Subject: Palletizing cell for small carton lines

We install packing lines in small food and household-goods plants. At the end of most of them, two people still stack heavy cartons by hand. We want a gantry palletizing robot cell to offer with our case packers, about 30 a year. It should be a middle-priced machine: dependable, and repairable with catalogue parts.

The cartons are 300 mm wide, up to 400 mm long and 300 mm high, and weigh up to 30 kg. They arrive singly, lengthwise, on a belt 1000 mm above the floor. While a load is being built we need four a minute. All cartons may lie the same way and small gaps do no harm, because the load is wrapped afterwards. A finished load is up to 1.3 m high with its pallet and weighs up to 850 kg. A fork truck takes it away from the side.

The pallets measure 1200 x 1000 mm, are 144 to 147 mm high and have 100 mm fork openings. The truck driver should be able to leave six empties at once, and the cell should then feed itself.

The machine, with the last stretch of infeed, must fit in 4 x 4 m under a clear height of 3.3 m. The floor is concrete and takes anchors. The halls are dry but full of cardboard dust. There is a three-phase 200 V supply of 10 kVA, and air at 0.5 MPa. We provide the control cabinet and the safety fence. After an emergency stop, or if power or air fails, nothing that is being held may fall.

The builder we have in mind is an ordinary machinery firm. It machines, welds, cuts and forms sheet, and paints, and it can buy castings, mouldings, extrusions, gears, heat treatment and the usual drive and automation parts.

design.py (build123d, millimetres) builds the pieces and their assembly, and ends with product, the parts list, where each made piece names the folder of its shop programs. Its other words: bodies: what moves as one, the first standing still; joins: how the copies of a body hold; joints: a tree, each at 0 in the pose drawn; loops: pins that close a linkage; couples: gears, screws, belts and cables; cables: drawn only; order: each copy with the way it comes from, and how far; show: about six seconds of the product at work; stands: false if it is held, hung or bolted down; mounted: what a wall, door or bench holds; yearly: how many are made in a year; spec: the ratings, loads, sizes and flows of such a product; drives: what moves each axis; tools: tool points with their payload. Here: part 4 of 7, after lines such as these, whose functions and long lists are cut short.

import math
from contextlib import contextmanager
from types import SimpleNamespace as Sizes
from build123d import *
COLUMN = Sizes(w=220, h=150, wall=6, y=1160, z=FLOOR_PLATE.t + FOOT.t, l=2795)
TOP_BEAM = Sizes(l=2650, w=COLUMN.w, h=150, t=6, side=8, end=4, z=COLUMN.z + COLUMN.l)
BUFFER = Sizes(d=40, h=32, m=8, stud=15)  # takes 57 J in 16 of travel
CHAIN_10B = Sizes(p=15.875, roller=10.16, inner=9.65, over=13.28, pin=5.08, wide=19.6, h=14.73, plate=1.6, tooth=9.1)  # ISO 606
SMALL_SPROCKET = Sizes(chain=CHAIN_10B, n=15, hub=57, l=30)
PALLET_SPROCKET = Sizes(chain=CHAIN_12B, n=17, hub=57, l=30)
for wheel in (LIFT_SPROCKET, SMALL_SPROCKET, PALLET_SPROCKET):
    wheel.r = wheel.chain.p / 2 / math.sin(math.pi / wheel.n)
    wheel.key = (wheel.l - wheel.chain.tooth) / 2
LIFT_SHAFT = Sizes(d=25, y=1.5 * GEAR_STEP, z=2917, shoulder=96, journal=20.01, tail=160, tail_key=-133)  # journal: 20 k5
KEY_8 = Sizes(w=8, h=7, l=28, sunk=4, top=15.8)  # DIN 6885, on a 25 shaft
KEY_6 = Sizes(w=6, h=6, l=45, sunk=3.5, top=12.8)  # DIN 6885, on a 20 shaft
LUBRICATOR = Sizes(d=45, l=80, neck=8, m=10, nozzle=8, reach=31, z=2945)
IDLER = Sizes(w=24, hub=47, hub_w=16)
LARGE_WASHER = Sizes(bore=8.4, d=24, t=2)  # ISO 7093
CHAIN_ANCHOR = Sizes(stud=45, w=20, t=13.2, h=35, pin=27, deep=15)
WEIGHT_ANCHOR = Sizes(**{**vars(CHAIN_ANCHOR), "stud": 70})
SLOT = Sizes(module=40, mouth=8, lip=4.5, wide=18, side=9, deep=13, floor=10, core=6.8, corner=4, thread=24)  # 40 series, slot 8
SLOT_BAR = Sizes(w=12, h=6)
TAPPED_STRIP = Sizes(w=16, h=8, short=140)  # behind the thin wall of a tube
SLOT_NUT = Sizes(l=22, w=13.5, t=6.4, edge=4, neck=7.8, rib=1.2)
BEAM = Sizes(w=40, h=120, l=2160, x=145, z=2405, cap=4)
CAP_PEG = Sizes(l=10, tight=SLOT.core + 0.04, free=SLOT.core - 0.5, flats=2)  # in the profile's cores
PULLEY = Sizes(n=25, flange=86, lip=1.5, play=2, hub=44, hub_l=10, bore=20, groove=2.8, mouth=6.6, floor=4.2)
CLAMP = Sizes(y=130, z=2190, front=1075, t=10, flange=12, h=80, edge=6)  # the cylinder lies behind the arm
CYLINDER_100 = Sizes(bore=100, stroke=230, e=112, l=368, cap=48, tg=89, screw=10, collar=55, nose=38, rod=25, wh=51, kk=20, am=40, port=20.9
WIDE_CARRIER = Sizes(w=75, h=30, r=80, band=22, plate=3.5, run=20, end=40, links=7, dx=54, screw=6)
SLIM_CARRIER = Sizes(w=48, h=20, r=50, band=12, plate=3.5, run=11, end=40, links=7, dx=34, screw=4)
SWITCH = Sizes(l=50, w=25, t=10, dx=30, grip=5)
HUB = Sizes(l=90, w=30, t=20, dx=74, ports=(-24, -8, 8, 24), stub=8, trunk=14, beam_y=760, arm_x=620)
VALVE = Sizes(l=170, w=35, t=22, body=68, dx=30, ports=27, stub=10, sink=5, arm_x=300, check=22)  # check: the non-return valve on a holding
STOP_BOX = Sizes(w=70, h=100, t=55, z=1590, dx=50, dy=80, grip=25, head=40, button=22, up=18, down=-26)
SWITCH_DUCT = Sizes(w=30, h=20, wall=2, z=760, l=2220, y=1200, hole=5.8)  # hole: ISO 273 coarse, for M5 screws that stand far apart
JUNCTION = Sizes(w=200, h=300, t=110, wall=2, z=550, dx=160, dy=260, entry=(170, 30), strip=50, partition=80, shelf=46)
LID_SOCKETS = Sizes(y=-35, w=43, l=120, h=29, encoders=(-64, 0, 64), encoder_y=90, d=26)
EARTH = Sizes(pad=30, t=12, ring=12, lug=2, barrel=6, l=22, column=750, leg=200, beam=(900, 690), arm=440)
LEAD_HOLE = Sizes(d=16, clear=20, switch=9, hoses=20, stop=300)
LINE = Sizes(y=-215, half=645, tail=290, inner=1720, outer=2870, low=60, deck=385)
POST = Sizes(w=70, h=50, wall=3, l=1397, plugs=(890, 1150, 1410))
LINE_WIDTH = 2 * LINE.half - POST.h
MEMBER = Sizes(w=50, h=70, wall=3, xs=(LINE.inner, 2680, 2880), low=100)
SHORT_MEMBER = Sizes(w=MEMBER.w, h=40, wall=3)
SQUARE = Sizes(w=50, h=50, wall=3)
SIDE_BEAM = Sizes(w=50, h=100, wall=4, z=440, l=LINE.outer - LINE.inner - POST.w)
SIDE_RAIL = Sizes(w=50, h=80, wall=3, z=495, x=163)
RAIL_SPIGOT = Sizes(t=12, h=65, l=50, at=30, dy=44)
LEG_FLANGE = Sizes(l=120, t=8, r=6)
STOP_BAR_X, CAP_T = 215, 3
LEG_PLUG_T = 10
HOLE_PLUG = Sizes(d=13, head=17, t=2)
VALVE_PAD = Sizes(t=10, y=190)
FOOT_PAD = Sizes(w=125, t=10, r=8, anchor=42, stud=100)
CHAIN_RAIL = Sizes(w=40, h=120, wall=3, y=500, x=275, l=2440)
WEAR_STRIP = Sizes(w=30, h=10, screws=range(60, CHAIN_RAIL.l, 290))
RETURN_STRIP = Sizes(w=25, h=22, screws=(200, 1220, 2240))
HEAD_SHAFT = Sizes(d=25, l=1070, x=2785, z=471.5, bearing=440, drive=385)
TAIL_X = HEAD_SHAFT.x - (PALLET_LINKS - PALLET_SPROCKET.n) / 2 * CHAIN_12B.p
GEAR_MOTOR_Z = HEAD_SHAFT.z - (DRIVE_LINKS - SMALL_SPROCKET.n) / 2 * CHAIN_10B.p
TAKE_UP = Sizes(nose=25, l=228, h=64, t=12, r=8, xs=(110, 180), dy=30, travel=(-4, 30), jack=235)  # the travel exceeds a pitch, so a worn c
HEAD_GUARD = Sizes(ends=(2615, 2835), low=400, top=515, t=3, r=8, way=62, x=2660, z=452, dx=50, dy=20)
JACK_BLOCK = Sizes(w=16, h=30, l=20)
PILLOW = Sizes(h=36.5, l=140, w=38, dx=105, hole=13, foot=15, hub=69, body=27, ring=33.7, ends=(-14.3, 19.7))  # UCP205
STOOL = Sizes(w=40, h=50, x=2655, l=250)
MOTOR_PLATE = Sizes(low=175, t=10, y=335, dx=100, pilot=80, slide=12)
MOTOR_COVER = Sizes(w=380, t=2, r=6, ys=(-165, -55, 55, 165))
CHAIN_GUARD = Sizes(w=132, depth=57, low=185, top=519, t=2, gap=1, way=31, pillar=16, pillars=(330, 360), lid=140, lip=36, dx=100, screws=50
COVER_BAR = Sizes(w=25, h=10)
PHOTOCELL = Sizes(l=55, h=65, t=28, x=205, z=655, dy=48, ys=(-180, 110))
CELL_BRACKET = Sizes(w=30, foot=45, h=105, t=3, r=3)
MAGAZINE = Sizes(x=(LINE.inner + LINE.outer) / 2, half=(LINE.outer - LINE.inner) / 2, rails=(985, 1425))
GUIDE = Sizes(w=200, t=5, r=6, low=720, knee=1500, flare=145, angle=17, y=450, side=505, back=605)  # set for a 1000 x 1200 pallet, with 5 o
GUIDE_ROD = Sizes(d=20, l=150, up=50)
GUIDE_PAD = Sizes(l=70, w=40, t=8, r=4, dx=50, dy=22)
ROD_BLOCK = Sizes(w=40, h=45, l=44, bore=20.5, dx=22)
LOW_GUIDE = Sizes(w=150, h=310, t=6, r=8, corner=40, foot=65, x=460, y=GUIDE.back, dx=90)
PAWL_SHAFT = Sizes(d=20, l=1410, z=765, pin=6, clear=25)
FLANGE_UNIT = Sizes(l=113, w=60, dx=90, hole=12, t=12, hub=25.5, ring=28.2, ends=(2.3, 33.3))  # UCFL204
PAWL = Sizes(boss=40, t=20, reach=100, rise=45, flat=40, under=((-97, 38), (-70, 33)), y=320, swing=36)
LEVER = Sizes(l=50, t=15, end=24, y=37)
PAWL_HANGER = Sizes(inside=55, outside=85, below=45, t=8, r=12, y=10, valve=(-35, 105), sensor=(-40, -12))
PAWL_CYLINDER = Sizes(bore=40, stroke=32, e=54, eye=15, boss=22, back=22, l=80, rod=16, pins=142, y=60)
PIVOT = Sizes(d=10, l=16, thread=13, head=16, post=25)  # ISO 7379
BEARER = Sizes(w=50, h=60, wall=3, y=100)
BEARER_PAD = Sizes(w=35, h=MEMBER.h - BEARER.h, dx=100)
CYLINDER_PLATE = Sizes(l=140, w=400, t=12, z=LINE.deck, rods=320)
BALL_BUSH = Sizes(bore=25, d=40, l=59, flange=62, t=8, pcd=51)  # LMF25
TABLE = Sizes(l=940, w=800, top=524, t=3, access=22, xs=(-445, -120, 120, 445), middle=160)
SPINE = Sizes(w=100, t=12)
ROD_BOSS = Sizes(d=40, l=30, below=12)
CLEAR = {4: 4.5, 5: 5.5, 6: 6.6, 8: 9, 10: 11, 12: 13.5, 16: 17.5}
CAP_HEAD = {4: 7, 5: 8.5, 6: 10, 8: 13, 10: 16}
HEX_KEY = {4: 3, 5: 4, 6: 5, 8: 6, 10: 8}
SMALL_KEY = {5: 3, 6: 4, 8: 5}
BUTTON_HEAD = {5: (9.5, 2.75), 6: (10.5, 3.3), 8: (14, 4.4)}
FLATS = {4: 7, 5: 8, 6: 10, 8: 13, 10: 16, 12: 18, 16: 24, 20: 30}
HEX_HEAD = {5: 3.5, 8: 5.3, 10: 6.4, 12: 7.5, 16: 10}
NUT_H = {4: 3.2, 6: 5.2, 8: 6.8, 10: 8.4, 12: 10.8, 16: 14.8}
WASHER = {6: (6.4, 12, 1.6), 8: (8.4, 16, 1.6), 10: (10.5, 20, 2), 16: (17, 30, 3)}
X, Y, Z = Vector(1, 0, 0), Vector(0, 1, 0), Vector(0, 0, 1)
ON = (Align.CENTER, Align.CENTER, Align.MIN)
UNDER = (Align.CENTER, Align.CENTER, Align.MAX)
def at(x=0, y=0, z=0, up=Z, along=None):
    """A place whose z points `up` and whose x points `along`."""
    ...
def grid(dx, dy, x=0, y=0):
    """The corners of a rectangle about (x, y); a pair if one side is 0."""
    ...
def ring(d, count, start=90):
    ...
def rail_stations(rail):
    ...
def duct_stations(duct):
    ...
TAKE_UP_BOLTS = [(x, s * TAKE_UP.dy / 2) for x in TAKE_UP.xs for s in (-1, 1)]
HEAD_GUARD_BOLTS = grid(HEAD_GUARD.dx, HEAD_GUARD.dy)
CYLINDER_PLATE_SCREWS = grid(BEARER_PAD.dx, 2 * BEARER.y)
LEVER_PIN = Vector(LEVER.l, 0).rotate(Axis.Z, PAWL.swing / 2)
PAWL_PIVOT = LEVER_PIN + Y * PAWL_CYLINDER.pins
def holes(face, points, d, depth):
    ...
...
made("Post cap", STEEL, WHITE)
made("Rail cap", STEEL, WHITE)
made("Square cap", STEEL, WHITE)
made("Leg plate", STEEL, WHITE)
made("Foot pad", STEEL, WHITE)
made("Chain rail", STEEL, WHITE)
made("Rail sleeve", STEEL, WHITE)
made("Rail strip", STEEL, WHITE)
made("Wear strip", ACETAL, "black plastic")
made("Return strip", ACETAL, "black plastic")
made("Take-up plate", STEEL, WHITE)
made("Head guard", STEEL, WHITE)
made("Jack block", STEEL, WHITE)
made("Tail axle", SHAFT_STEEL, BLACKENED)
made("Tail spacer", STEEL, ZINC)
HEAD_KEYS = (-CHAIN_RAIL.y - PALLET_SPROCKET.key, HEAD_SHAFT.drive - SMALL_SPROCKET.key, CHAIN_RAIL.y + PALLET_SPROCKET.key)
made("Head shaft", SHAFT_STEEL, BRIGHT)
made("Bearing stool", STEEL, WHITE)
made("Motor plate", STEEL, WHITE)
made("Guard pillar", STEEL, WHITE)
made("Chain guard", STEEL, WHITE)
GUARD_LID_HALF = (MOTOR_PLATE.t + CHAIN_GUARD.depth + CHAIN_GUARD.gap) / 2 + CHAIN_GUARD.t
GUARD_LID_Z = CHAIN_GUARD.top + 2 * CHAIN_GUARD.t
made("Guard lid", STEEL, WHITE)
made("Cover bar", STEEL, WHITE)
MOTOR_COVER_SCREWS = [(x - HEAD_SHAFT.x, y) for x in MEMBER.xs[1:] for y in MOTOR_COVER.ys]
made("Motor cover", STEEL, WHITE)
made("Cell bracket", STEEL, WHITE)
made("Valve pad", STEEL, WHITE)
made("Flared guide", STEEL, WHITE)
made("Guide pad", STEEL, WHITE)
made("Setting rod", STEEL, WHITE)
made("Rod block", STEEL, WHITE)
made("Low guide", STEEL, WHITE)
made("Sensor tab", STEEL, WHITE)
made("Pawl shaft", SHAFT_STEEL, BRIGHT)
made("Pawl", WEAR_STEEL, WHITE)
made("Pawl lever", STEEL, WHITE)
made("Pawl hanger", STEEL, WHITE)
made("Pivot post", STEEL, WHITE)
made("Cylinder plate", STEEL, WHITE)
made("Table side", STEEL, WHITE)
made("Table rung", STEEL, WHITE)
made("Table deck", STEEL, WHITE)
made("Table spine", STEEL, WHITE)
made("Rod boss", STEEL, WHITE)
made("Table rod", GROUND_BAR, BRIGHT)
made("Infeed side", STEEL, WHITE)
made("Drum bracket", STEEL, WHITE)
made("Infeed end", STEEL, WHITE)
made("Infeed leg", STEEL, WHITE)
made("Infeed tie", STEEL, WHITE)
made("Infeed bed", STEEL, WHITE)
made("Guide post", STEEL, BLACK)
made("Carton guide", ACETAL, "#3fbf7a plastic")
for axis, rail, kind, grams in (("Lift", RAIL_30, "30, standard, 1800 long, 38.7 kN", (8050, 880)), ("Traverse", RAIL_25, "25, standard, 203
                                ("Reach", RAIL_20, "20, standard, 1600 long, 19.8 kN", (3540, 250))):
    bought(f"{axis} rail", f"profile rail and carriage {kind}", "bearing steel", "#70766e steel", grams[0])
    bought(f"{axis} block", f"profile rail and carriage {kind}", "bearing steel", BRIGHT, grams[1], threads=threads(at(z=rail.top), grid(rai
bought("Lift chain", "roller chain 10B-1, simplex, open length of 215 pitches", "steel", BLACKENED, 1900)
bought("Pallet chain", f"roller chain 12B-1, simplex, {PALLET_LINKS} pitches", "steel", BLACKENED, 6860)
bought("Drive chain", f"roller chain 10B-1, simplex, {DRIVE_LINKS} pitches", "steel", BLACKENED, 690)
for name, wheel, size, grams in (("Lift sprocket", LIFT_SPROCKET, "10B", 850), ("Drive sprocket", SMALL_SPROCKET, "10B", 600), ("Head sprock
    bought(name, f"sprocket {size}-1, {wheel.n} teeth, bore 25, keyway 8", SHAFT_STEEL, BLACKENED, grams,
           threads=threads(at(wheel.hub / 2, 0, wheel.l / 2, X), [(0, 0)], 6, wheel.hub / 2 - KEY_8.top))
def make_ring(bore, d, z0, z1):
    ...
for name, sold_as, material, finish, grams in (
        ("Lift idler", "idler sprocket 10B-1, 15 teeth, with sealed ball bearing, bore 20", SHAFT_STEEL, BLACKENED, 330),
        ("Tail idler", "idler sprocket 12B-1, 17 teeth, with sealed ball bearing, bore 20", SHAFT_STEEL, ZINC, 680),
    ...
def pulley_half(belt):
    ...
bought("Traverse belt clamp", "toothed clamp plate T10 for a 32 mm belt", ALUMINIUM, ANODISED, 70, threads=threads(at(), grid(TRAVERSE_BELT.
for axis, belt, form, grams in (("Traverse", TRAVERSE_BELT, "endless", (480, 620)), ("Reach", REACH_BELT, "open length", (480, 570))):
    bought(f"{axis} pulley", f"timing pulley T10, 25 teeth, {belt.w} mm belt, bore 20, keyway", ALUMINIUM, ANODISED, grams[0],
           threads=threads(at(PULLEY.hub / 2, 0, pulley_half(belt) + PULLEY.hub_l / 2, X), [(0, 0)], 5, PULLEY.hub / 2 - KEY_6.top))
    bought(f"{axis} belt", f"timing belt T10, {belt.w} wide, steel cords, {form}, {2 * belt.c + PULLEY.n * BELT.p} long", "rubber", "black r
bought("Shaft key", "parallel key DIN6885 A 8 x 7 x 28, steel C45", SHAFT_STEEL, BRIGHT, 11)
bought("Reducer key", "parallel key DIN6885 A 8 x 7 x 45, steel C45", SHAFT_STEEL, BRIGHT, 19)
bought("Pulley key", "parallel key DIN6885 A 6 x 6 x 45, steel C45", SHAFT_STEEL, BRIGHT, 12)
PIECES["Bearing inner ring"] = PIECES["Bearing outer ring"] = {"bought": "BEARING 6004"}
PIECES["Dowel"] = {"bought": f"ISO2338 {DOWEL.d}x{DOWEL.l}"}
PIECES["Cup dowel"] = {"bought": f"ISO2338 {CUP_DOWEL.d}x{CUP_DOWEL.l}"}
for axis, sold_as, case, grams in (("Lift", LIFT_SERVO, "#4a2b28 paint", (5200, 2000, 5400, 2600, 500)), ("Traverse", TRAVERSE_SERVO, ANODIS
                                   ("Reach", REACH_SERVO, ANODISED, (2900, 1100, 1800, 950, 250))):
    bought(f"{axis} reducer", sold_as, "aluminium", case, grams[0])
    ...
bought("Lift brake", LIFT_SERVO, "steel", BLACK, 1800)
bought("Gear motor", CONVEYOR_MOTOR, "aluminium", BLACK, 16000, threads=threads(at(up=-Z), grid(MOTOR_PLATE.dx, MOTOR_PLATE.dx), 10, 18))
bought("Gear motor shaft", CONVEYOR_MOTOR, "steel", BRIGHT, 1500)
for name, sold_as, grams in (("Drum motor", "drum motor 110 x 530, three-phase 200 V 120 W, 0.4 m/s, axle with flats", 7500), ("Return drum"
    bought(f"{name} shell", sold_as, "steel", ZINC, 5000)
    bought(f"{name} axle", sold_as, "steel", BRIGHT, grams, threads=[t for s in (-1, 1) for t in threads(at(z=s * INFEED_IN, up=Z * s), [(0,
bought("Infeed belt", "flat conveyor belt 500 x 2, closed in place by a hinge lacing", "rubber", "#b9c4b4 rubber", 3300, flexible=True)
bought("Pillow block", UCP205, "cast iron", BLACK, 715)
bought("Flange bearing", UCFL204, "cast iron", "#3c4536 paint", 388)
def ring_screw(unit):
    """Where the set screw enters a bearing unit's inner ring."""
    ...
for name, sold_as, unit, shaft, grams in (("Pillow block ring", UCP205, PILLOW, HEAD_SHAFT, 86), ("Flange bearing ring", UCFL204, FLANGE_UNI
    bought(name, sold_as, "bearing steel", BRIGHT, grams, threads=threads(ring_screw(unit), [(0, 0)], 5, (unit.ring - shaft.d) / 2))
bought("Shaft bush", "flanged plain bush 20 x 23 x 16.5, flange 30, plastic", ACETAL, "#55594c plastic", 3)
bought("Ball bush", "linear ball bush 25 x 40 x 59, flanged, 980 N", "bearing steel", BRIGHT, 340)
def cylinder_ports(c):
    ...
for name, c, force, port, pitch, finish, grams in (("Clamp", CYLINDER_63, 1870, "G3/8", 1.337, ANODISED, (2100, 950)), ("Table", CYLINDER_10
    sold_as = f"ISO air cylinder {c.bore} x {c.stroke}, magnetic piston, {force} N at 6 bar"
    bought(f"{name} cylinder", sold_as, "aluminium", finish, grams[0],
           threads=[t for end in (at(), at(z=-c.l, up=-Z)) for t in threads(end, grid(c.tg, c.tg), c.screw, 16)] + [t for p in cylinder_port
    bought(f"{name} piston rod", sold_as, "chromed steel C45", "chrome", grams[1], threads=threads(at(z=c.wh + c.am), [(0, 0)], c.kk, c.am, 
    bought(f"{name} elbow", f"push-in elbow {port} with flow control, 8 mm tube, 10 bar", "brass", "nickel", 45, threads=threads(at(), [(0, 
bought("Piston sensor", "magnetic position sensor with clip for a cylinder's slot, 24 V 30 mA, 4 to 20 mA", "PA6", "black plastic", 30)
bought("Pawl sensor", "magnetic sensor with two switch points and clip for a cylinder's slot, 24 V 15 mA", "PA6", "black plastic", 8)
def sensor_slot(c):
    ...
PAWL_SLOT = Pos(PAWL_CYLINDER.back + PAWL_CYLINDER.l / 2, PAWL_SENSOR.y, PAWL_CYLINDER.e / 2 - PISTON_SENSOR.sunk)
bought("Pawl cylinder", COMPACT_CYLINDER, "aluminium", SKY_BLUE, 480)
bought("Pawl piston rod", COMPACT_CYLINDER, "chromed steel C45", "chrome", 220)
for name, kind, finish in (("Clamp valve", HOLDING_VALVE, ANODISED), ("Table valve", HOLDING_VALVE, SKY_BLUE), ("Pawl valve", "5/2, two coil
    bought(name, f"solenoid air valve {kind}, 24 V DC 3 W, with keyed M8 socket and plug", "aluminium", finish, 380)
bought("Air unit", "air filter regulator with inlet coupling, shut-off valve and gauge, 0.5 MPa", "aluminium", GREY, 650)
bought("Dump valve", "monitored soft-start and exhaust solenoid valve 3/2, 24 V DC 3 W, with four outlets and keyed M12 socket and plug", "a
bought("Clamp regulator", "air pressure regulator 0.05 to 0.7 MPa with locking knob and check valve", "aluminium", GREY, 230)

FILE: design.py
for axis, c, length, grams in (("Lift", WIDE_CARRIER, 1080, (330, 70)), ("Traverse", WIDE_CARRIER, 1230, (330, 70)), ("Reach", SLIM_CARRIER, 860, (90, 30))):
    sold_as = f"cable carrier {c.h} x {c.w}, radius {c.r}, {length} long, with strain-relief end links"
    bought(f"{axis} carrier", sold_as, "PA6-GF30", "black plastic", grams[0])
    bought(f"{axis} carrier end", sold_as, "PA6-GF30", "black plastic", grams[1], threads=threads(at(c.end / 2, up=X), grid(c.dx, 0), c.screw, 12))


# ================================================================ bought: electrics
bought("Limit switch", "inductive proximity switch, flat 50 x 25 x 10, range 5 mm, 24 V 10 mA", "PBT-GF30", "#3b3f36 plastic", 40)
bought("Carton sensor", "diffuse photoelectric sensor, flat 50 x 25 x 10, 24 V 20 mA", "PBT-GF30", "#c9cfc4 plastic", 40)
bought("Stack sensor", "diffuse photoelectric sensor, flat 50 x 25 x 10, side-looking, 24 V 20 mA", "PBT-GF30", "#3b3f36 plastic", 40)
def make_flat_sensor():
    with BuildPart() as sensor:
        with BuildSketch():
            RectangleRounded(SWITCH.l, SWITCH.w, 2)
        extrude(amount=SWITCH.t)
        counterbored(at(z=SWITCH.t), grid(SWITCH.dx, 0), 4, SWITCH.t - SWITCH.grip, SWITCH.t)
    return sensor.part


bought("Photocell", "diffuse photoelectric sensor 55 x 65 x 28, 24 V 40 mA", "ABS", BLUE, 110)
def make_photocell():
    with BuildPart() as cell:
        with BuildSketch():
            RectangleRounded(PHOTOCELL.l, PHOTOCELL.h, 5)
        extrude(amount=PHOTOCELL.t)
        holes(at(z=PHOTOCELL.t), grid(0, PHOTOCELL.dy), CLEAR[4], PHOTOCELL.t)
        holes(at(PHOTOCELL.l / 2, 0, PHOTOCELL.t / 2, X), grid(24, 0), 18, 2)  # lenses
    return cell.part


bought("Sensor hub", "sensor and valve distributor, four keyed M8 sockets, 12-pole trunk in and out, 24 V 4 A", "PBT-GF30", "black plastic", 90)
def make_sensor_hub():
    with BuildPart() as hub:
        with BuildSketch():
            RectangleRounded(HUB.l, HUB.w, 4)
        extrude(amount=HUB.t)
        for x in HUB.ports:
            disc(10, 0, HUB.w / 2 + HUB.stub, place=at(x, 0, HUB.t / 2, Y))
        disc(HUB.trunk, -HUB.l / 2 - HUB.stub, HUB.l / 2 + HUB.stub, place=at(z=HUB.t / 2, up=X))
        holes(at(z=HUB.t), grid(HUB.dx, 0), CLEAR[4], HUB.t)
    return hub.part


bought("Earth lug", "toothed ring terminal for M6, crimped on 6 mm2", "copper", "nickel", 4)
def make_earth_lug():
    with BuildPart() as lug:
        disc(EARTH.ring, 0, EARTH.lug)
        slab(0, EARTH.l, -EARTH.lug, EARTH.lug, 0, EARTH.lug)
        disc(EARTH.barrel - 0.4, EARTH.l / 2, EARTH.l, place=at(z=EARTH.barrel / 2, up=X))
        Hole(WASHER[6][0] / 2)
    return lug.part


STOP_STATION = "emergency stop station with reset button, 40 mm head, 2 NC + 1 NO, 24 V"
bought("Stop box", STOP_STATION, "PC", "#e4e8df plastic", 220)
def make_stop_box():
    with BuildPart() as box:
        with BuildSketch():
            RectangleRounded(STOP_BOX.w, STOP_BOX.h, 5)
        extrude(amount=STOP_BOX.t)
        fillet(box.edges().group_by(Axis.Z)[-1], 2)
        counterbored(at(z=STOP_BOX.t), grid(STOP_BOX.dx, STOP_BOX.dy), 4, STOP_BOX.t - STOP_BOX.grip, STOP_BOX.t)
    return box.part


bought("Stop button", STOP_STATION, "PC", "#a3161c plastic", 25)
def make_stop_button():
    with BuildPart() as button:
        disc(STOP_BOX.button + 6, 0, 18)
        disc(STOP_BOX.head, 18, 34)
        fillet(button.edges().sort_by(Axis.Z)[-1], 8)
    return button.part


bought("Reset button", STOP_STATION, "PC", "black plastic", 10)
def make_reset_button():
    with BuildPart() as button:
        disc(STOP_BOX.button + 6, 0, 8)
        disc(STOP_BOX.button, 8, 13)
    return button.part


TERMINAL_BOX = "terminal box 200 x 300 x 110 with lid, cable entry strips, partition, 28 power and 34 three-level signal terminals, and five supply sockets, 200 V 32 A"
bought("Junction box", TERMINAL_BOX, "steel", WHITE, 2400)
def make_junction_box():
    j = JUNCTION
    with BuildPart() as box:
        Box(j.w, j.h, j.t, align=ON)
        slab(j.wall - j.w / 2, j.w / 2 - j.wall, j.wall - j.h / 2, j.h / 2 - j.wall, j.wall, j.t, Mode.SUBTRACT)
        slab(-j.entry[0] / 2, j.entry[0] / 2, -j.h, j.h, 5, 5 + j.entry[1], Mode.SUBTRACT)
        holes(at(z=j.wall), grid(j.dx, j.dy), CLEAR[5], j.wall)
    return box.part


bought("Junction lid", TERMINAL_BOX, "steel", WHITE, 1700)
def make_junction_lid():
    s = LID_SOCKETS
    with BuildPart() as lid:
        Box(JUNCTION.w, JUNCTION.h, JUNCTION.wall, align=ON)
        with Locations([(x, y, JUNCTION.wall) for x, y in grid(JUNCTION.w / 2, 0, y=s.y)]):  # power, 24 poles and earth; signals, 46 poles
            Box(s.w, s.l, s.h, align=ON)
            with Locations((0, 0, s.h)):
                Box(s.w - 8, s.l - 16, 17, align=UNDER, mode=Mode.SUBTRACT)
        with Locations([(x, s.encoder_y, JUNCTION.wall) for x in s.encoders]):  # a screened M23 socket for each encoder
            Cylinder(s.d / 2, s.d, align=ON)
            with Locations((0, 0, s.d)):
                Cylinder(s.d / 2 - 3, s.d / 2, align=UNDER, mode=Mode.SUBTRACT)
    return lid.part


bought("Junction partition", TERMINAL_BOX, "steel", ZINC, 250)
def make_junction_partition():
    with BuildPart() as partition:
        Box(JUNCTION.w - 2 * JUNCTION.wall, JUNCTION.partition, JUNCTION.wall, align=ON)
    return partition.part


bought("Terminal strip", TERMINAL_BOX, "PA6", "grey plastic", 450)
bought("Signal terminal strip", TERMINAL_BOX, "PA6", "grey plastic", 520)
def make_terminal_strip():
    with BuildPart() as strip:
        Box(JUNCTION.w - 16, JUNCTION.strip, 40, align=ON)
        with Locations((0, 0, 40)):
            with GridLocations(10, 1, 17, 1):
                Box(1, JUNCTION.strip, 6, mode=Mode.SUBTRACT)
    return strip.part


# ================================================================ bought: small parts and fasteners
bought("Buffer", "rubber buffer 40 x 32 on a steel plate with stud M8, 57 J", "rubber NR", "black rubber", 75, threads=threads(at(), [(0, 0)], BUFFER.m, BUFFER.stud, True))
def make_buffer():
    with BuildPart() as buffer:
        disc(BUFFER.d, 0, BUFFER.h)
        disc(BUFFER.m, -BUFFER.stud, 0)
    return buffer.part


bought("Chain anchor", "chain anchor bolt M12 x 45 for roller chain 10B-1", "steel", BLACKENED, 100, threads=threads(at(), [(0, 0)], 12, CHAIN_ANCHOR.stud, True))
bought("Weight anchor", "chain anchor bolt M12 x 70 for roller chain 10B-1", "steel", BLACKENED, 120, threads=threads(at(), [(0, 0)], 12, WEIGHT_ANCHOR.stud, True))
def make_chain_anchor(a):
    with BuildPart() as anchor:
        disc(12, -a.stud, 0)
        Box(a.t, a.w, a.h, align=ON)
        fillet(anchor.edges().filter_by(Axis.X).group_by(Axis.Z)[-1], 7)
        holes(at(a.t / 2, 0, a.pin, X), [(0, 0)], CHAIN_10B.pin + 0.02, a.t)
    return anchor.part


bought("Chain connecting link", "roller chain connecting link 10B-1 with spring clip", "steel", BLACKENED, 14)
def make_connecting_link():
    """One pin lies on the origin, and the chain goes on along +x."""
    c = CHAIN_10B
    with BuildPart() as link:
        with BuildSketch(Plane.XY.offset(c.over / 2 + 0.1), Plane.XY.offset(-c.over / 2 - 0.1 - c.plate)):
            with Locations((c.p / 2, 0)):
                SlotCenterToCenter(c.p, c.h)
        extrude(amount=c.plate)
        with Locations((0, 0), (c.p, 0)):
            Cylinder(c.pin / 2, c.wide)
    return link.part


bought("Gear lubricator", "single-point grease lubricator, 60 ml in 12 months, with M10 nozzle", "PA6", "grey plastic", 140, threads=threads(at(), [(0, 0)], LUBRICATOR.m, TOP_BEAM.side, True))
def make_gear_lubricator():
    """Its nozzle ends in the nip of the two middle gears, which pass the grease on."""
    u = LUBRICATOR
    with BuildPart() as cartridge:
        disc(u.d, u.neck, u.neck + u.l)
        fillet(cartridge.edges().filter_by(GeomType.CIRCLE), u.neck)
        hexagon(FLATS[u.m], 0, u.neck)
        disc(u.m, -TOP_BEAM.side, 0)
        disc(u.nozzle, -u.reach, 0)
    return cartridge.part


bought("Profile cap", "end cap 40 x 120 for slot 8 profile", "PA6", "black plastic", 22)
def make_profile_cap():
    """The middle peg holds the cap. The outer two keep it from turning; their flats leave room for the pitch of the extruded cores."""
    with BuildPart() as cap:
        with BuildSketch():
            RectangleRounded(BEAM.w, BEAM.h, SLOT.corner)
        extrude(amount=BEAM.cap)
        disc(CAP_PEG.tight, -CAP_PEG.l, 0)  # this peg has crush ribs
        with BuildSketch():
            with Locations(grid(0, 2 * SLOT.module)):
                Circle(CAP_PEG.free / 2)
                Rectangle(SLOT.core, CAP_PEG.flats, mode=Mode.INTERSECT)
        extrude(amount=-CAP_PEG.l)
    return cap.part


bought("Hole plug", "push-in hole plug 13", "PA6", "black plastic", 0.7)

bought("Column plug", "push-in hole plug 13 for a 6 mm wall", "PA6", "white plastic", 0.8)
def make_hole_plug(wall):
    with BuildPart() as plug:
        disc(HOLE_PLUG.head, 0, HOLE_PLUG.t)
        disc(HOLE_PLUG.d - 0.1, -wall, 0)
        with Locations((0, 0, -wall)):
            Cone(HOLE_PLUG.d / 2 - 0.4, HOLE_PLUG.d / 2 + 0.35, 4, align=UNDER)
        disc(HOLE_PLUG.d - 2, -wall - 5, 0, Mode.SUBTRACT)
        with PolarLocations(0, 2, 0, 180):
            Box(HOLE_PLUG.head, 3, wall + 5, align=UNDER, mode=Mode.SUBTRACT)
    return plug.part


for name, d, t in (("Column grommet", LEAD_HOLE.d, COLUMN.wall), ("Duct grommet", LEAD_HOLE.switch, SWITCH_DUCT.wall), ("Hose grommet", LEAD_HOLE.hoses, CLAMP.flange)):
    bought(name, f"open grommet for a {d} mm hole in a {t} mm wall", "rubber", "black rubber", 1)


def make_grommet(d, t):
    with BuildPart() as grommet:
        disc(d, -t, 0)
        for z in (0, -t - 1.5):
            disc(d + 3, z, z + 1.5)
        Hole(d / 2 - 1.2)
    return grommet.part


bought("Large washer", "plain washer 8.4 x 24 x 2, large series", "steel", ZINC, 6)
def make_large_washer():
    return make_ring(LARGE_WASHER.bore, LARGE_WASHER.d, 0, LARGE_WASHER.t)


bought("Pivot screw", "shoulder screw ISO 7379 10 x 16, M8", "alloy steel", BLACKENED, 24, threads=threads(at(), [(0, 0)], 8, PIVOT.thread, True))
def make_pivot_screw():
    with BuildPart() as screw:
        disc(8, -PIVOT.thread, 0)
        disc(PIVOT.d, 0, PIVOT.l)
        disc(PIVOT.head, PIVOT.l, PIVOT.l + 7)
        hexagon(5, PIVOT.l + 3, PIVOT.l + 7, Mode.SUBTRACT)
    return screw.part


bought("Spring pin", "spring pin 6 x 40, slotted, to ISO 8752", "spring steel", BLACKENED, 5)
def make_spring_pin():
    with BuildPart() as pin:
        Cylinder(PAWL_SHAFT.pin / 2 + 0.03, PAWL.boss)  # 6.5 across before it is driven in
        Hole(PAWL_SHAFT.pin / 2 - 1.2)
        slab(0, PAWL_SHAFT.pin, -0.4, 0.4, -PAWL.boss, PAWL.boss, Mode.SUBTRACT)
    return pin.part


def make_slot_nut(m):
    n = SLOT_NUT
    half = [(n.neck / 2, -n.t), (n.w / 2, -n.edge), (n.w / 2, 0), (n.neck / 2, 0), (n.neck / 2, n.rib)]
    with BuildPart() as nut:
        with BuildSketch(Plane.YZ):
            Polygon(*half, *[(-y, z) for y, z in half[::-1]], align=None)
        extrude(amount=n.l / 2, both=True)
        Hole(m / 2)
    return nut.part


for m in (4, 6, 8):
    bought(f"Slot nut M{m}", f"slide-in T-slot nut M{m} with spring ball, for slot 8", "steel", ZINC, 11, threads=threads(at(z=SLOT_NUT.rib), [(0, 0)], m, SLOT_NUT.rib + SLOT_NUT.t))


def hexagon(flats, z0, z1, mode=Mode.ADD):
    with BuildSketch(Plane.XY.offset(z0), mode=Mode.PRIVATE) as outline:
        RegularPolygon(flats / 2, 6, major_radius=False)
    extrude(outline.sketch, z1 - z0, mode=mode)


def make_cap_screw(m, length):
    with BuildPart() as screw:
        disc(m, -length, 0)
        disc(CAP_HEAD[m], 0, m)
        hexagon(HEX_KEY[m], m / 2, m, Mode.SUBTRACT)
    return screw.part


def make_button_screw(m, length):
    d, h = BUTTON_HEAD[m]
    with BuildPart() as screw:
        disc(d, 0, h)
        fillet(screw.edges().sort_by(Axis.Z)[-1], 0.8 * h)
        disc(m, -length, 0)
        hexagon(SMALL_KEY[m], h / 3, h, Mode.SUBTRACT)
    return screw.part


def make_flush_screw(m, length):
    with BuildPart() as screw:
        disc(m, -length, 0)
        Cone(m / 2, 1.12 * m, 0.62 * m, align=UNDER)
        hexagon(SMALL_KEY[m], -0.4 * m, 0, Mode.SUBTRACT)
    return screw.part


def make_set_screw(m, length):
    with BuildPart() as screw:
        disc(m, -length, 0)
        hexagon(m / 2, -m / 2, 0, Mode.SUBTRACT)
    return screw.part


def make_bolt(m, length):
    with BuildPart() as bolt:
        disc(m, -length, 0)
        hexagon(FLATS[m], 0, HEX_HEAD[m])
    return bolt.part


def make_stud(m, length):
    with BuildPart() as stud:
        disc(m, -length, 0)
    return stud.part


def make_washer(m):
    bore, d, t = WASHER[m]
    return make_ring(bore, d, 0, t)


def make_nut(m, high):
    with BuildPart() as nut:
        hexagon(FLATS[m], 0, high)
        disc(m, 0, high, Mode.SUBTRACT)
    return nut.part


# ================================================================ putting together: places, bodies, joins and order
PLACES, BODIES, JOINS, ORDER, GROUPS, JOINTS, COUPLES, LOOPS = {}, {"frame": []}, [], [], [], [], [], []
NOW = Sizes(frame=Location(), body="frame", steps=ORDER)
STANDARDS = {"Cap screw": "ISO4762", "Button screw": "ISO7380", "Flush screw": "ISO10642", "Bolt": "ISO4017", "Set screw": "ISO4026", "Stud": "ROD",
             "Nut": "ISO4032", "Rod nut": "ISO4035", "Washer": "ISO7089"}
CENTRE = [(0, 0)]


def point(p):
    return (NOW.frame * Pos(p)).position


def heading(way, place=Location()):
    return (place * Pos(way)).position - place.position


@contextmanager
def within(frame=Location(), body=None):
    """What follows is placed in this frame, and belongs to this body."""
    before = NOW.frame, NOW.body
    NOW.frame, NOW.body = NOW.frame * frame, body or NOW.body
    yield
    NOW.frame, NOW.body = before


@contextmanager
def aside(name, *moves):
    """What follows is built on the bench, and then goes in as one."""
    GROUPS.append(name)
    name, outer, NOW.steps = f"{name} {GROUPS.count(name)}", NOW.steps, []
    yield
    outer.append({"group": name, "steps": NOW.steps})
    NOW.steps = outer
    put([f"@{name}"], *moves)


def copy_of(name, place, body=None):
    PLACES.setdefault(name, []).append(NOW.frame * place)
    label = f"{name}-{len(PLACES[name])}"
    BODIES.setdefault(body or NOW.body, []).append(label)
    return label


def put(copies, *moves):
    """One step. The moves lead from the place outward; belts and chains have none."""
    path = [heading(move, NOW.frame) for move in moves]
    way = {"path": path} if len(path) > 1 else {"from": path[0].normalized(), "travel": path[0].length} if path else {"in_place": "threaded"}
    NOW.steps.append({"put": list(copies), **(way if NOW.steps else {})})


def fit(name, places, *moves, body=None, **joins):
    """Puts copies of a piece; a join such as weld= names what each is joined to."""
    copies = [copy_of(name, place, body) for place in (places if isinstance(places, list) else [places])]
    put(copies, *moves)
    JOINS.extend([one, other, kind] for kind, others in joins.items() for one in copies for other in (others if isinstance(others, list) else [others]))
    return copies if isinstance(places, list) else copies[0]


def standard(kind, size, face, points, *moves, body=None):
    PIECES[f"{kind} {size}"] = {"bought": f"{STANDARDS[kind]} {size}", "finish": ZINC if kind in ("Washer", "Flush screw") else BLACKENED}
    return fit(f"{kind} {size}", [face * Pos(x, y) for x, y in points], *moves, body=body)


def screws(kind, m, length, face, points=CENTRE, sunk=0, washer=False, grip=None, then=(), body=None):
    """Screws that bear on a face or `sunk` under it; with `grip`, each has a nut so far behind the face."""
    out, seat = heading(Z, face), face * Pos(0, 0, -sunk)
    if washer:
        standard("Washer", f"M{m}", seat, points, out * (length + 2), *then, body=body)
        seat = seat * Pos(0, 0, WASHER[m][2])
    standard(kind, f"M{m}x{length}", seat, points, out * (length + sunk + 2), *then, body=body)
    if grip:
        standard("Nut", f"M{m}", face * at(z=-grip, up=-Z), [(x, -y) for x, y in points], -out * (length - grip + 2), body=body)


def slot_nuts(m, face, points, way):
    """Nuts behind the lips of a profile, pushed in from its end."""
    seats = [(face * Pos(x, y, -SLOT.lip)).position for x, y in points]
    fit(f"Slot nut M{m}", [at(*seat, heading(Z, face), way) for seat in seats], way)


def key(name, size, d, shaft, z, body):
    fit(name, shaft * at(d / 2 - size.sunk, 0, z, X, Z), heading(X * 20, shaft), body=body)


def sprocket_screw(wheel, place, body):
    screws("Set screw", 6, 12, place * at(KEY_8.h - KEY_8.sunk + LIFT_SHAFT.d / 2 + 12, 0, wheel.l / 2, X), body=body)


def pulley_screw(belt, place, body):
    screws("Set screw", 5, 8, place * at(KEY_6.h - KEY_6.sunk + PULLEY.bore / 2 + 8, 0, pulley_half(belt) + PULLEY.hub_l / 2, X), body=body)


def insert_screw(unit, bore, place, body):
    screws("Set screw", 5, 5, place * ring_screw(unit) * Pos(0, 0, 5 - (unit.ring - bore) / 2), body=body)


def rail_screws(rail, length, place):
    screws("Cap screw", rail.screw, length, place * Pos(0, 0, rail.h), [(s, 0) for s in rail_stations(rail)], sunk=rail.sink)


def ball_bearing(place, inner_body, outer_body, *moves):
    rings = [copy_of("Bearing inner ring", place, inner_body), copy_of("Bearing outer ring", place, outer_body)]
    put(rings, *moves)
    return rings


def idler(name, place, body, *moves):
    wheel = copy_of(name, place, body)
    put([wheel, copy_of(f"{name} race", place)], *moves)
    joint(body, "hinge", place)
    return wheel


def flat_sensor(name, face, length):
    fit(name, face, heading(Z * 20, face))
    screws("Cap screw", 4, length, face * Pos(0, 0, SWITCH.t), grid(SWITCH.dx, 0), sunk=SWITCH.t - SWITCH.grip)


def valve(name, face, length):
    fit(name, face, heading(Z * 30, face))
    screws("Cap screw", 4, length, face * Pos(0, 0, VALVE.t), grid(VALVE.dx, 0), sunk=VALVE.sink)


def sensor_hub(face):
    fit("Sensor hub", face, heading(Z * 30, face))
    screws("Cap screw", 4, 30, face * Pos(0, 0, HUB.t), grid(HUB.dx, 0))


def earth_lug(face):
    """Its lead leaves along the face's x."""
    fit("Earth lug", face, heading(Z * 20, face))
    screws("Cap screw", 6, 12, face * Pos(0, 0, EARTH.lug))


def earth_pad(face, member):
    fit("Earth pad", face * Pos(0, 0, -EARTH.t), heading(Z * 20, face), weld=member)


def duct(name, size, face):
    """On a face whose y points up, from its origin."""
    fit(name, face * at(z=size.h / 2, up=Y, along=-X), heading(Z * 50, face))
    screws("Button screw", 5, 8, face * Pos(0, 0, size.h), [(0, s) for s in duct_stations(size)], sunk=size.h - size.wall)


def joint(name, kind, place, span=None, body=None, on=None):
    """A hinge or slide on the z of a place."""
    JOINTS.append({"name": name, "type": kind, "on": on or NOW.body, "moves": body or name, "at": point(place.position),
                   "axis": heading(Z, NOW.frame * place), **({"range": sorted(span)} if span else {})})


def pulled(name, kind, place, drive, ratio, span):
    """A joint that a chain, belt or cable carrier ties to a slide."""
    joint(name, kind, place, [end * ratio for end in span])
    COUPLES.append({"follows": name, "drive": drive, "ratio": ratio, "cable": True})


def belted(follows, drive, between, belt):
    COUPLES.append({"follows": follows, "drive": drive, "between": between, "belt": belt})


def servo(axis, case, output, motor, length, body, brake=0):
    """The parts of a servo gear motor, whose output belongs to `body`."""
    rotor = f"{axis.lower()} rotor"
    parts = [copy_of(f"{axis} rotor", motor, rotor), copy_of(f"{axis} output", output, body), copy_of(f"{axis} reducer", case),
             copy_of(f"{axis} stator", motor), copy_of(f"{axis} encoder", motor * Pos(0, 0, length + brake))]
    if brake:
        parts.append(copy_of(f"{axis} brake", motor * Pos(0, 0, length)))
    joint(rotor, "hinge", motor)
    COUPLES.append({"follows": rotor, "drive": body, "ratio": 20 if brake else 10, "between": parts[:2], "unit": True})
    return parts


# ---------------------------------------------------------------- pallet conveyor and magazine
SIDES = (-1, 1)
TURNED = (Location(), Rot(0, 0, 180))
MEMBER_Z, STOP_BAR_Z = LINE.deck - MEMBER.h / 2, SIDE_RAIL.z + (SIDE_RAIL.h + SQUARE.h) / 2
PAWL_UNITS = [Pos(MAGAZINE.x) * turn * Pos(MAGAZINE.half, 0, PAWL_SHAFT.z) for turn in TURNED]
GUIDES = [(Pos(MAGAZINE.x) * turn * at(GUIDE.side, s * GUIDE.y, GUIDE.knee, -Y), MAGAZINE.half - GUIDE.side) for turn in TURNED for s in SIDES]
GUIDES.append((at(MAGAZINE.x, GUIDE.back, GUIDE.knee, X), LINE.half - GUIDE.back))
TABLE_BARREL = at(z=CYLINDER_PLATE.z, along=Y)
TABLE_ELBOWS = [TABLE_BARREL * port * turn for port, turn in zip(cylinder_ports(CYLINDER_100), TURNED[::-1])]
LINE_EARTH = at(LINE.tail, LINE.half + POST.h / 2 + EARTH.t, EARTH.leg, Y, -Z)
TAIL_TIE = Pos(CHAIN_RAIL.x + SQUARE.w / 2, 0, LINE.deck + SQUARE.h / 2)
TABLE_VALVE = TAIL_TIE * at(SQUARE.w / 2 + VALVE_PAD.t, VALVE_PAD.y, up=X)
PAWL_VALVE = at(PAWL_HANGER.valve[0], PAWL_HANGER.y + PAWL_HANGER.t, PAWL_HANGER.valve[1], Y, Z)
STACK_SENSOR = PAWL_UNITS[0] * at(PAWL_HANGER.sensor[0], PAWL_HANGER.y + PAWL_HANGER.t, PAWL_HANGER.sensor[1], Y, Z)  # sees the middle block of the pallet on the pawls
PAWL_BARREL = at(PAWL_PIVOT.X, PAWL_CYLINDER.y, PAWL_PIVOT.Y, Y, -Z)


def weld_pallet_frame():
    """Returns the two pawl hangers."""
    def side_frame(s):
        y, out, under = s * LINE.half, Y * s * 60, SIDE_RAIL.z - SIDE_RAIL.h / 2
        with aside("side frame", out):
            spans = [fit("Side beam", at(MAGAZINE.x, y, SIDE_BEAM.z, X))]
            for t in SIDES:
                fit("Side beam strip", at(MAGAZINE.x + t * SIDE_BEAM.l / 2, y, SIDE_BEAM.z + (SIDE_BEAM.h - TAPPED_STRIP.h) / 2 - SIDE_BEAM.wall, -X * t), X * t * 160, weld=spans)
            inner = fit("Post", at(LINE.inner, y, LINE.low), -X * 60, weld=spans)
            if s > 0:
                spans += fit("Back rail", [at(MAGAZINE.x, y, z, X) for z in MAGAZINE.rails], out, weld=inner)
            outer = fit("Post" if s > 0 else "Corner post", at(LINE.outer, y, LINE.low), X * 60, weld=spans)
            fit("Rail spigot", at(LINE.inner - POST.w / 2, y + SIDE_RAIL.wall - (SIDE_RAIL.w - RAIL_SPIGOT.t) / 2, SIDE_RAIL.z, -X), -X * 30, weld=inner)
            with aside("side rail", -X * 80):
                rail = fit("Side rail", at(SIDE_RAIL.x, y, SIDE_RAIL.z, X))
                fit("Side beam strip", at(LINE.tail + LOW_GUIDE.x - SIDE_BEAM.l / 2, y, under + SIDE_RAIL.wall + TAPPED_STRIP.h / 2, X), -X * 200, weld=rail)
                fit("Rail cap", at(SIDE_RAIL.x, y, SIDE_RAIL.z, -X), -X * 20, weld=rail)
            screws("Button screw", 8, 16, at(LINE.inner - POST.w / 2 - RAIL_SPIGOT.at, y - SIDE_RAIL.w / 2, SIDE_RAIL.z, -Y), grid(0, RAIL_SPIGOT.dy))
            with aside("tail leg", out):
                leg = fit("Tail leg", at(LINE.tail, y, LINE.low))
                fit("Leg flange", at(LINE.tail, y, under - LEG_FLANGE.t), Z * 20, weld=leg)
            screws("Button screw", 8, 20, at(LINE.tail, y, under - LEG_FLANGE.t, -Z), grid(LOW_GUIDE.dx, 0))
            for x, post in ((LINE.tail, leg), (LINE.inner, inner), (LINE.outer, outer)):
                fit("Leg plate", at(x, y, LINE.low - LEG_PLUG_T), -Z * 20, weld=post)
                if post != leg:
                    fit("Post cap", at(x, y, LINE.low + POST.l), Z * 20, weld=post)
                    fit("Post sleeve", [at(x, y, PAWL_SHAFT.z + t * FLANGE_UNIT.dx / 2, Y) for t in SIDES], out, weld=post)
        return Sizes(leg=leg, inner=inner, outer=outer, rail=rail, back=spans[1:])

    near, far = side_frame(-1), side_frame(1)
    legs, inner, outer = [near.leg, far.leg], [near.inner, far.inner], [near.outer, far.outer]
    earth_pad(LINE_EARTH, far.leg)
    across = lambda x, z: at(x, LINE_WIDTH / 2, z, -Y)
    middle, head = [fit("Cross member", across(MEMBER.xs[k], MEMBER_Z), X * 80, weld=posts) for k, posts in ((0, inner), (2, outer))]
    fit("Cross rail", across(LINE.tail, LINE.low + SQUARE.h / 2), X * 80, weld=legs)
    fit("Cross member", across(MEMBER.xs[2], MEMBER.low), X * 80, weld=outer)
    stools = fit("Bearing stool", [at(STOOL.x, s * HEAD_SHAFT.bearing, LINE.deck + STOOL.h / 2, X) for s in SIDES], Z * 60, weld=head)
    bearers = fit("Bearer", [at(MEMBER.xs[0] + MEMBER.w / 2, s * BEARER.y, LINE.deck - BEARER_PAD.h - BEARER.h / 2, X) for s in SIDES], Z * 80, weld=middle)
    third = fit("Short member", at(MEMBER.xs[1], 0, LINE.deck - SHORT_MEMBER.h / 2, -Y), -Z * 80, weld=stools + bearers)
    mount = fit("Motor plate", at(HEAD_SHAFT.x, MOTOR_PLATE.y + MOTOR_PLATE.t, GEAR_MOTOR_Z, -Y), Z * 300, weld=[third, head])
    fit("Guard pillar", [at(HEAD_SHAFT.x, MOTOR_PLATE.y + MOTOR_PLATE.t, z, Y) for z in CHAIN_GUARD.pillars], Y * 60, weld=mount)
    for s, bearer, member, x in zip(SIDES, bearers, (third, head), MEMBER.xs[1:]):
        fit("Bearer pad", at(MAGAZINE.x, s * BEARER.y, LINE.deck - BEARER_PAD.h / 2, X), Z * 30, weld=bearer)
        fit("Cover bar", at(x, 0, LINE.deck + COVER_BAR.h / 2, -Y), Z * 30, weld=member)
    rails = fit("Chain rail", [at(CHAIN_RAIL.x, s * CHAIN_RAIL.y, LINE.deck + CHAIN_RAIL.h / 2, X) for s in SIDES], Z * 160, weld=[middle, third])
    fit("Valve pad", TABLE_VALVE * Pos(0, 0, -VALVE_PAD.t), X * 30, weld=fit("Rail tie", TAIL_TIE * at(up=-Y), -Z * 60, weld=rails))
    for s, rail, leg in zip(SIDES, rails, legs):
        fit("Rail stub", TAIL_TIE * at(y=s * LINE_WIDTH / 2, up=-Y * s), -Z * 60, weld=[rail, leg])
        fit("Rail strip", at(CHAIN_RAIL.x, s * CHAIN_RAIL.y, LINE.deck + CHAIN_RAIL.h - CHAIN_RAIL.wall - SLOT_BAR.h / 2, X), -X * (CHAIN_RAIL.l + 150), weld=rail)
        fit("Rail sleeve", [at(TAIL_X + x, s * CHAIN_RAIL.y, HEAD_SHAFT.z + z, Y) for x, z in TAKE_UP_BOLTS], -Y * s * 50, Z * 100, weld=rail)
        fit("Rail sleeve", [at(HEAD_GUARD.x + x, s * CHAIN_RAIL.y, HEAD_GUARD.z + z, Y) for x, z in HEAD_GUARD_BOLTS], Y * s * 50, Z * 100, weld=rail)
        fit("Jack block", [at(TAIL_X + TAKE_UP.jack, s * CHAIN_RAIL.y + t * (CHAIN_RAIL.w + JACK_BLOCK.w) / 2, HEAD_SHAFT.z, X) for t in SIDES], Z * 90, weld=rail)
    bar = fit("Stop bar", at(STOP_BAR_X, 0, STOP_BAR_Z, -Y), Z * 30, weld=[near.rail, far.rail])
    for s in SIDES:
        fit("Square cap", at(STOP_BAR_X, s * (LINE.half + POST.h / 2 - CAP_T), STOP_BAR_Z, Y * s), Y * s * 20, weld=bar)
    fit("Cell bracket", [at(PHOTOCELL.x, y, STOP_BAR_Z + SQUARE.h / 2, X) for y in PHOTOCELL.ys], Z * 30, weld=bar)
    fit("Side fence", at(STOP_BAR_X + SQUARE.w / 2, LINE.half, STOP_BAR_Z, X), Y * 60, weld=[bar, far.inner])
    fit("Sensor tab", at(LINE.outer + POST.w / 2, LINE.half, PAWL_SHAFT.z, -Y), X * 20, weld=far.outer)
    right, left = [fit("Cross rail", [across(x, z) for z in MAGAZINE.rails], X * 80, weld=posts) for x, posts in ((LINE.outer, outer), (LINE.inner, inner))]
    for (guide, reach), rails in zip(GUIDES, (right, right, left, left, far.back)):
        for z, rail in zip(MAGAZINE.rails, rails):
            fit("Rod block", guide * at(reach, z + (SQUARE.h + ROD_BLOCK.h) / 2 - GUIDE.knee, 0, X, -Z), Z * 30, weld=rail)
    hangers = []
    for unit, rails in zip(PAWL_UNITS, (right, left)):
        with within(unit):
            hangers.append(fit("Pawl hanger", at(0, PAWL_HANGER.y + PAWL_HANGER.t, 0, -Y), -Z * 30, weld=rails[0]))
            fit("Pivot post", at(PAWL_PIVOT.X, PAWL_HANGER.y + PAWL_HANGER.t, PAWL_PIVOT.Y, Y), Y * 30, weld=hangers[-1])
    return hangers


def fit_feet(spots):
    standard("Stud", f"M16x{FOOT_PAD.stud}", at(z=FOOT_PAD.stud), spots, -Z * FOOT_PAD.stud)
    for z in (LINE.low - LEG_PLUG_T - NUT_H[16], FOOT_PAD.t):
        standard("Nut", "M16", at(z=z), spots, -Z * LINE.low)
    fit("Foot pad", [at(x, y) for x, y in spots], -Z * 20)

def fit_pallet_chains():
    shaft = at(HEAD_SHAFT.x, 0, HEAD_SHAFT.z, Y)
    on_shaft = lambda y, s: at(HEAD_SHAFT.x, y, HEAD_SHAFT.z, Y * s)
    loop = at(HEAD_SHAFT.x, HEAD_SHAFT.drive, HEAD_SHAFT.z, -Y, Z)
    centres = HEAD_SHAFT.z - GEAR_MOTOR_Z
    pinion = loop * Pos(-centres) * Rot(0, 0, gap_angle(DRIVE_PINS, -centres, 0, SMALL_SPROCKET.r))
    output = pinion * Pos(0, 0, HEAD_SHAFT.drive - MOTOR_PLATE.y)
    put([copy_of("Gear motor", at(HEAD_SHAFT.x, MOTOR_PLATE.y, GEAR_MOTOR_Z, -Y, -X)), copy_of("Gear motor shaft", output, "conveyor motor")], -Y * 70, -X * 10, -Z * 400)
    screws("Cap screw", 10, 25, at(HEAD_SHAFT.x, MOTOR_PLATE.y + MOTOR_PLATE.t, GEAR_MOTOR_Z, Y), grid(MOTOR_PLATE.dx, MOTOR_PLATE.dx), washer=True)
    key("Shaft key", KEY_8, HEAD_SHAFT.d, output, MOTOR_PLATE.y - HEAD_KEYS[1], "conveyor motor")
    small = fit("Drive sprocket", pinion, Y * 50, body="conveyor motor")
    sprocket_screw(SMALL_SPROCKET, pinion, "conveyor motor")
    with aside("head shaft", Z * 120):
        fit("Head shaft", shaft, body="pallet chains")
        key("Shaft key", KEY_8, HEAD_SHAFT.d, shaft, HEAD_KEYS[1], "pallet chains")
        driven = fit("Drive sprocket", on_shaft(HEAD_SHAFT.drive, -1), Y * 200, body="pallet chains")
        sprocket_screw(SMALL_SPROCKET, on_shaft(HEAD_SHAFT.drive, -1), "pallet chains")
        heads = {}
        for s in SIDES:
            seat, wheel = on_shaft(s * HEAD_SHAFT.bearing, -1), on_shaft(s * CHAIN_RAIL.y, s)
            put([copy_of("Pillow block", seat), copy_of("Pillow block ring", seat, "pallet chains")], Y * s * 130)
            insert_screw(PILLOW, HEAD_SHAFT.d, seat, "pallet chains")
            key("Shaft key", KEY_8, HEAD_SHAFT.d, shaft, HEAD_KEYS[1 + s], "pallet chains")
            heads[s] = fit("Head sprocket", wheel, Y * s * 60, body="pallet chains")
            sprocket_screw(PALLET_SPROCKET, wheel, "pallet chains")
    screws("Bolt", 10, 35, at(HEAD_SHAFT.x, 0, LINE.deck + STOOL.h + PILLOW.foot), grid(PILLOW.dx, 2 * HEAD_SHAFT.bearing), washer=True, then=[Z * 100])
    joint("pallet chains", "hinge", on_shaft(0, -1))
    joint("conveyor motor", "hinge", pinion)
    belted("conveyor motor", "pallet chains", [small, driven], fit("Drive chain", loop))
    g, front = CHAIN_GUARD, MOTOR_PLATE.y + MOTOR_PLATE.t
    fit("Chain guard", at(HEAD_SHAFT.x, front, g.low), Y * 10, -Z * 360)
    screws("Cap screw", 6, 12, at(HEAD_SHAFT.x, front + g.depth, 0, Y, -X), [(0, z) for z in g.pillars])
    fit("Guard lid", at(HEAD_SHAFT.x, MOTOR_PLATE.y - g.t + GUARD_LID_HALF, GUARD_LID_Z, X), Z * 50)
    screws("Cap screw", 6, 10, at(HEAD_SHAFT.x, MOTOR_PLATE.y - g.t, g.screws, -Y), grid(g.dx, 0))
    for s, side in zip(SIDES, ("near", "far")):
        with within(Pos(CHAIN_RAIL.x, s * CHAIN_RAIL.y, LINE.deck)):
            fit("Return strip", at(z=CHAIN_RAIL.wall + RETURN_STRIP.h / 2, up=X), -X * (CHAIN_RAIL.l + 150))
            screws("Button screw", 5, 16, at(up=-Z), [(x, 0) for x in RETURN_STRIP.screws])
            fit("Wear strip", at(z=CHAIN_RAIL.h + WEAR_STRIP.h / 2, up=X), Z * 100)
            screws("Flush screw", 5, 20, at(z=CHAIN_RAIL.h + WEAR_STRIP.h), [(x, 0) for x in WEAR_STRIP.screws])
        with within(Pos(TAIL_X, s * CHAIN_RAIL.y, HEAD_SHAFT.z)):
            cheek = at(y=-s * (CHAIN_RAIL.w / 2 + TAKE_UP.t), up=-Y * s)
            with aside("take-up", -X * 280):
                fit("Tail axle", at(up=Y))
                wheel = idler("Tail idler", at(up=-Y) * Rot(0, 0, gap_angle(PALLET_PINS, TAIL_X - HEAD_SHAFT.x, 0, PALLET_SPROCKET.r)), f"{side} tail idler", Y * 40)
                for t in SIDES:
                    fit("Tail spacer", at(y=t * IDLER.w / 2, up=Y * t), Y * t * 20)
                    fit("Take-up plate", at(y=t * CHAIN_RAIL.w / 2, up=Y * t), Y * t * 20)
                screws("Cap screw", 8, 80, cheek, grip=CHAIN_RAIL.w + 2 * TAKE_UP.t)
            screws("Cap screw", 8, 80, cheek, TAKE_UP_BOLTS, grip=CHAIN_RAIL.w + 2 * TAKE_UP.t)
            screws("Set screw", 8, 60, at(TAKE_UP.l + 60, up=X, along=Z), grid(0, CHAIN_RAIL.w + JACK_BLOCK.w))
        belted(f"{side} tail idler", "pallet chains", [wheel, heads[s]], fit("Pallet chain", on_shaft(s * CHAIN_RAIL.y, -1)))
        fit("Head guard", [on_shaft(s * CHAIN_RAIL.y + (t * (CHAIN_RAIL.w + HEAD_GUARD.t) + HEAD_GUARD.t) / 2, -1) for t in SIDES], -X * 90, Z * 140)
        screws("Cap screw", 6, 55, at(HEAD_GUARD.x, s * (CHAIN_RAIL.y - CHAIN_RAIL.w / 2 - HEAD_GUARD.t), HEAD_GUARD.z, -Y * s), HEAD_GUARD_BOLTS, grip=CHAIN_RAIL.w + 2 * HEAD_GUARD.t)
    fit("Motor cover", at(HEAD_SHAFT.x, 0, LINE.deck + COVER_BAR.h), Z * 10, X * 260)
    screws("Cap screw", 6, 10, at(HEAD_SHAFT.x, 0, LINE.deck + COVER_BAR.h + MOTOR_COVER.t), MOTOR_COVER_SCREWS)


def fit_table():
    c, front, under = CYLINDER_100, TABLE_BARREL, TABLE.top - TABLE.t - SQUARE.h - SPINE.t
    with aside("table drive", Z * 420):  # it lifts out between the bearers once the table is off
        fit("Cylinder plate", at(z=CYLINDER_PLATE.z))
        put([copy_of("Table cylinder", front), copy_of("Table piston rod", front, "table")], -Z * 100)
        screws("Cap screw", c.screw, 25, front * Pos(0, 0, CYLINDER_PLATE.t), grid(c.tg, c.tg))
        fit("Table elbow", TABLE_ELBOWS, -X * 20)
        fit("Piston sensor", front * sensor_slot(c), Y * 20, clamp="Table cylinder-1")
        for s in SIDES:
            seat = at(0, s * CYLINDER_PLATE.rods / 2, CYLINDER_PLATE.z + CYLINDER_PLATE.t)
            fit("Ball bush", seat, Z * 30)
            screws("Cap screw", 5, 20, seat * Pos(0, 0, BALL_BUSH.t), ring(BALL_BUSH.pcd, 4, 45))
    screws("Cap screw", 8, 20, at(z=CYLINDER_PLATE.z + CYLINDER_PLATE.t), CYLINDER_PLATE_SCREWS)
    joint("table", "slide", at(z=under), (0, c.stroke))
    with within(Rot(0, 0, 90), "table"):
        standard("Rod nut", f"M{c.kk}x1.5", at(z=under - ROD_BOSS.below - c.kk / 2), CENTRE, Z * 50)
        with aside("table", Z * 300):  # the piston rod is turned into the boss by its flats
            spine = fit("Table spine", at(z=under))
            fit("Rod boss", at(z=under - ROD_BOSS.below), -Z * 30, weld=spine)
            rungs = fit("Table rung", [at(x, 0, under + SPINE.t + SQUARE.h / 2, Y) for x in TABLE.xs], Z * 30, weld=spine)
            sides = fit("Table side", [at(0, s * (TABLE.w - SQUARE.w) / 2, under + SPINE.t + SQUARE.h / 2, X) for s in SIDES], Z * 60, weld=rungs)
            fit("Table deck", at(z=TABLE.top - TABLE.t), Z * 30, weld=sides)
            fit("Table rod", [at(s * CYLINDER_PLATE.rods / 2, 0, under) for s in SIDES], -Z * 30)
            screws("Cap screw", 10, 30, at(z=under + SPINE.t), grid(CYLINDER_PLATE.rods, 0))


def fit_pawls(side, hanger):
    pawls, barrel, rod, c = f"{side} pawls", f"{side} pawl cylinder", f"{side} pawl rod", PAWL_CYLINDER
    fit("Shaft bush", at(y=PAWL_HANGER.y, up=-Y), -Y * 30, press=hanger)
    hubs = fit("Pawl", [at(y=s * PAWL.y + PAWL.t / 2, up=-Y) for s in SIDES], X * 150, body=pawls)
    hubs.append(fit("Pawl lever", at(y=LEVER.y + LEVER.t, up=-Y), X * 150, body=pawls))
    shaft = fit("Pawl shaft", at(up=-Y), -Y * (PAWL_SHAFT.l + 20), body=pawls)
    for y, hub in zip((-PAWL.y, PAWL.y, LEVER.y + LEVER.t / 2), hubs):
        fit("Spring pin", at(y=y), -Z * 50, body=pawls, press=[hub, shaft])
    for s in SIDES:
        seat = at(y=s * (LINE.half + POST.h / 2), up=Y * s, along=Z)
        put([copy_of("Flange bearing", seat), copy_of("Flange bearing ring", seat * Rot(0, 0, 90), pawls)], Y * s * 50)
        screws("Bolt", 10, 75, seat * Pos(0, 0, FLANGE_UNIT.t), grid(FLANGE_UNIT.dx, 0), grip=FLANGE_UNIT.t + POST.h)
        insert_screw(FLANGE_UNIT, PAWL_SHAFT.d, seat * Rot(0, 0, 90), pawls)
    eye, pin = PAWL_BARREL, Vector(LEVER_PIN.X, c.y, LEVER_PIN.Y)
    cylinder = copy_of("Pawl cylinder", eye, barrel)
    put([cylinder, copy_of("Pawl piston rod", eye, rod)], Y * 60)
    fit("Pawl sensor", eye * PAWL_SLOT, Y * 20, body=barrel, clamp=cylinder)
    fit("Pivot screw", at(PAWL_PIVOT.X, LEVER.y + LEVER.t, PAWL_PIVOT.Y, Y), Y * 40)
    fit("Pivot screw", at(pin.X, LEVER.y + LEVER.t, pin.Z, Y), Y * 40, body=pawls)
    valve("Pawl valve", PAWL_VALVE, 25)
    joint(pawls, "hinge", at(up=Y), (0, PAWL.swing))
    joint(barrel, "hinge", eye, (-2, 2))
    joint(rod, "slide", at(*pin, -Z), (0, c.stroke), on=barrel)
    LOOPS.append({"between": [rod, pawls], "at": point(pin), "axis": Y})


def build_pallet_line():
    with aside("pallet line", Z * 100):
        hangers = weld_pallet_frame()
        fit_feet([(x, s * LINE.half) for x in (LINE.tail, LINE.inner, LINE.outer) for s in SIDES])
        fit_pallet_chains()
        with within(Pos(MAGAZINE.x)):
            fit_table()
        flat_sensor("Stack sensor", STACK_SENSOR, 12)
        for unit, side, hanger in zip(PAWL_UNITS, ("right", "left"), hangers):
            with within(unit):
                fit_pawls(side, hanger)
        for turn in TURNED:
            for s in SIDES:
                with within(Pos(MAGAZINE.x) * turn * Pos(s * LOW_GUIDE.x, 0, SIDE_BEAM.z + SIDE_BEAM.h / 2)):
                    fit("Low guide", at(y=LOW_GUIDE.y, up=X), Z * 30)
                    screws("Button screw", 8, 20, at(0, LINE.half, LOW_GUIDE.t), grid(LOW_GUIDE.dx, 0))
        for guide, reach in GUIDES:
            with within(guide):
                levels = [z + GUIDE_ROD.up - GUIDE.knee for z in MAGAZINE.rails]
                with aside("guide", -X * 200):
                    fit("Flared guide", at())
                    for y in levels:
                        with aside("setting rod", X * 30):
                            pad = fit("Guide pad", at(GUIDE.t, y, 0, X, Z))
                            fit("Setting rod", at(GUIDE.t + GUIDE_PAD.t, y, 0, X), X * 20, weld=pad)
                        screws("Flush screw", 5, 12, at(0, y, 0, -X, Z), grid(GUIDE_PAD.dx, GUIDE_PAD.dy))
                for y in levels:
                    screws("Set screw", 8, 12, at(reach, y + GUIDE_ROD.d / 2 + 12, 0, Y), grid(ROD_BLOCK.dx, 0))
        fit("Hole plug", [at(LINE.outer, -LINE.half - POST.h / 2, z, -Y) for z in POST.plugs], -Y * 20, snap="Corner post-1")
        valve("Table valve", TABLE_VALVE, 25)
        for y in PHOTOCELL.ys:
            fit("Photocell", at(PHOTOCELL.x, y, PHOTOCELL.z, -Y), -Y * 30)
            screws("Cap screw", 4, 35, at(PHOTOCELL.x, y - PHOTOCELL.t, PHOTOCELL.z, -Y), grid(0, PHOTOCELL.dy), grip=PHOTOCELL.t + CELL_BRACKET.t)
        earth_lug(LINE_EARTH)
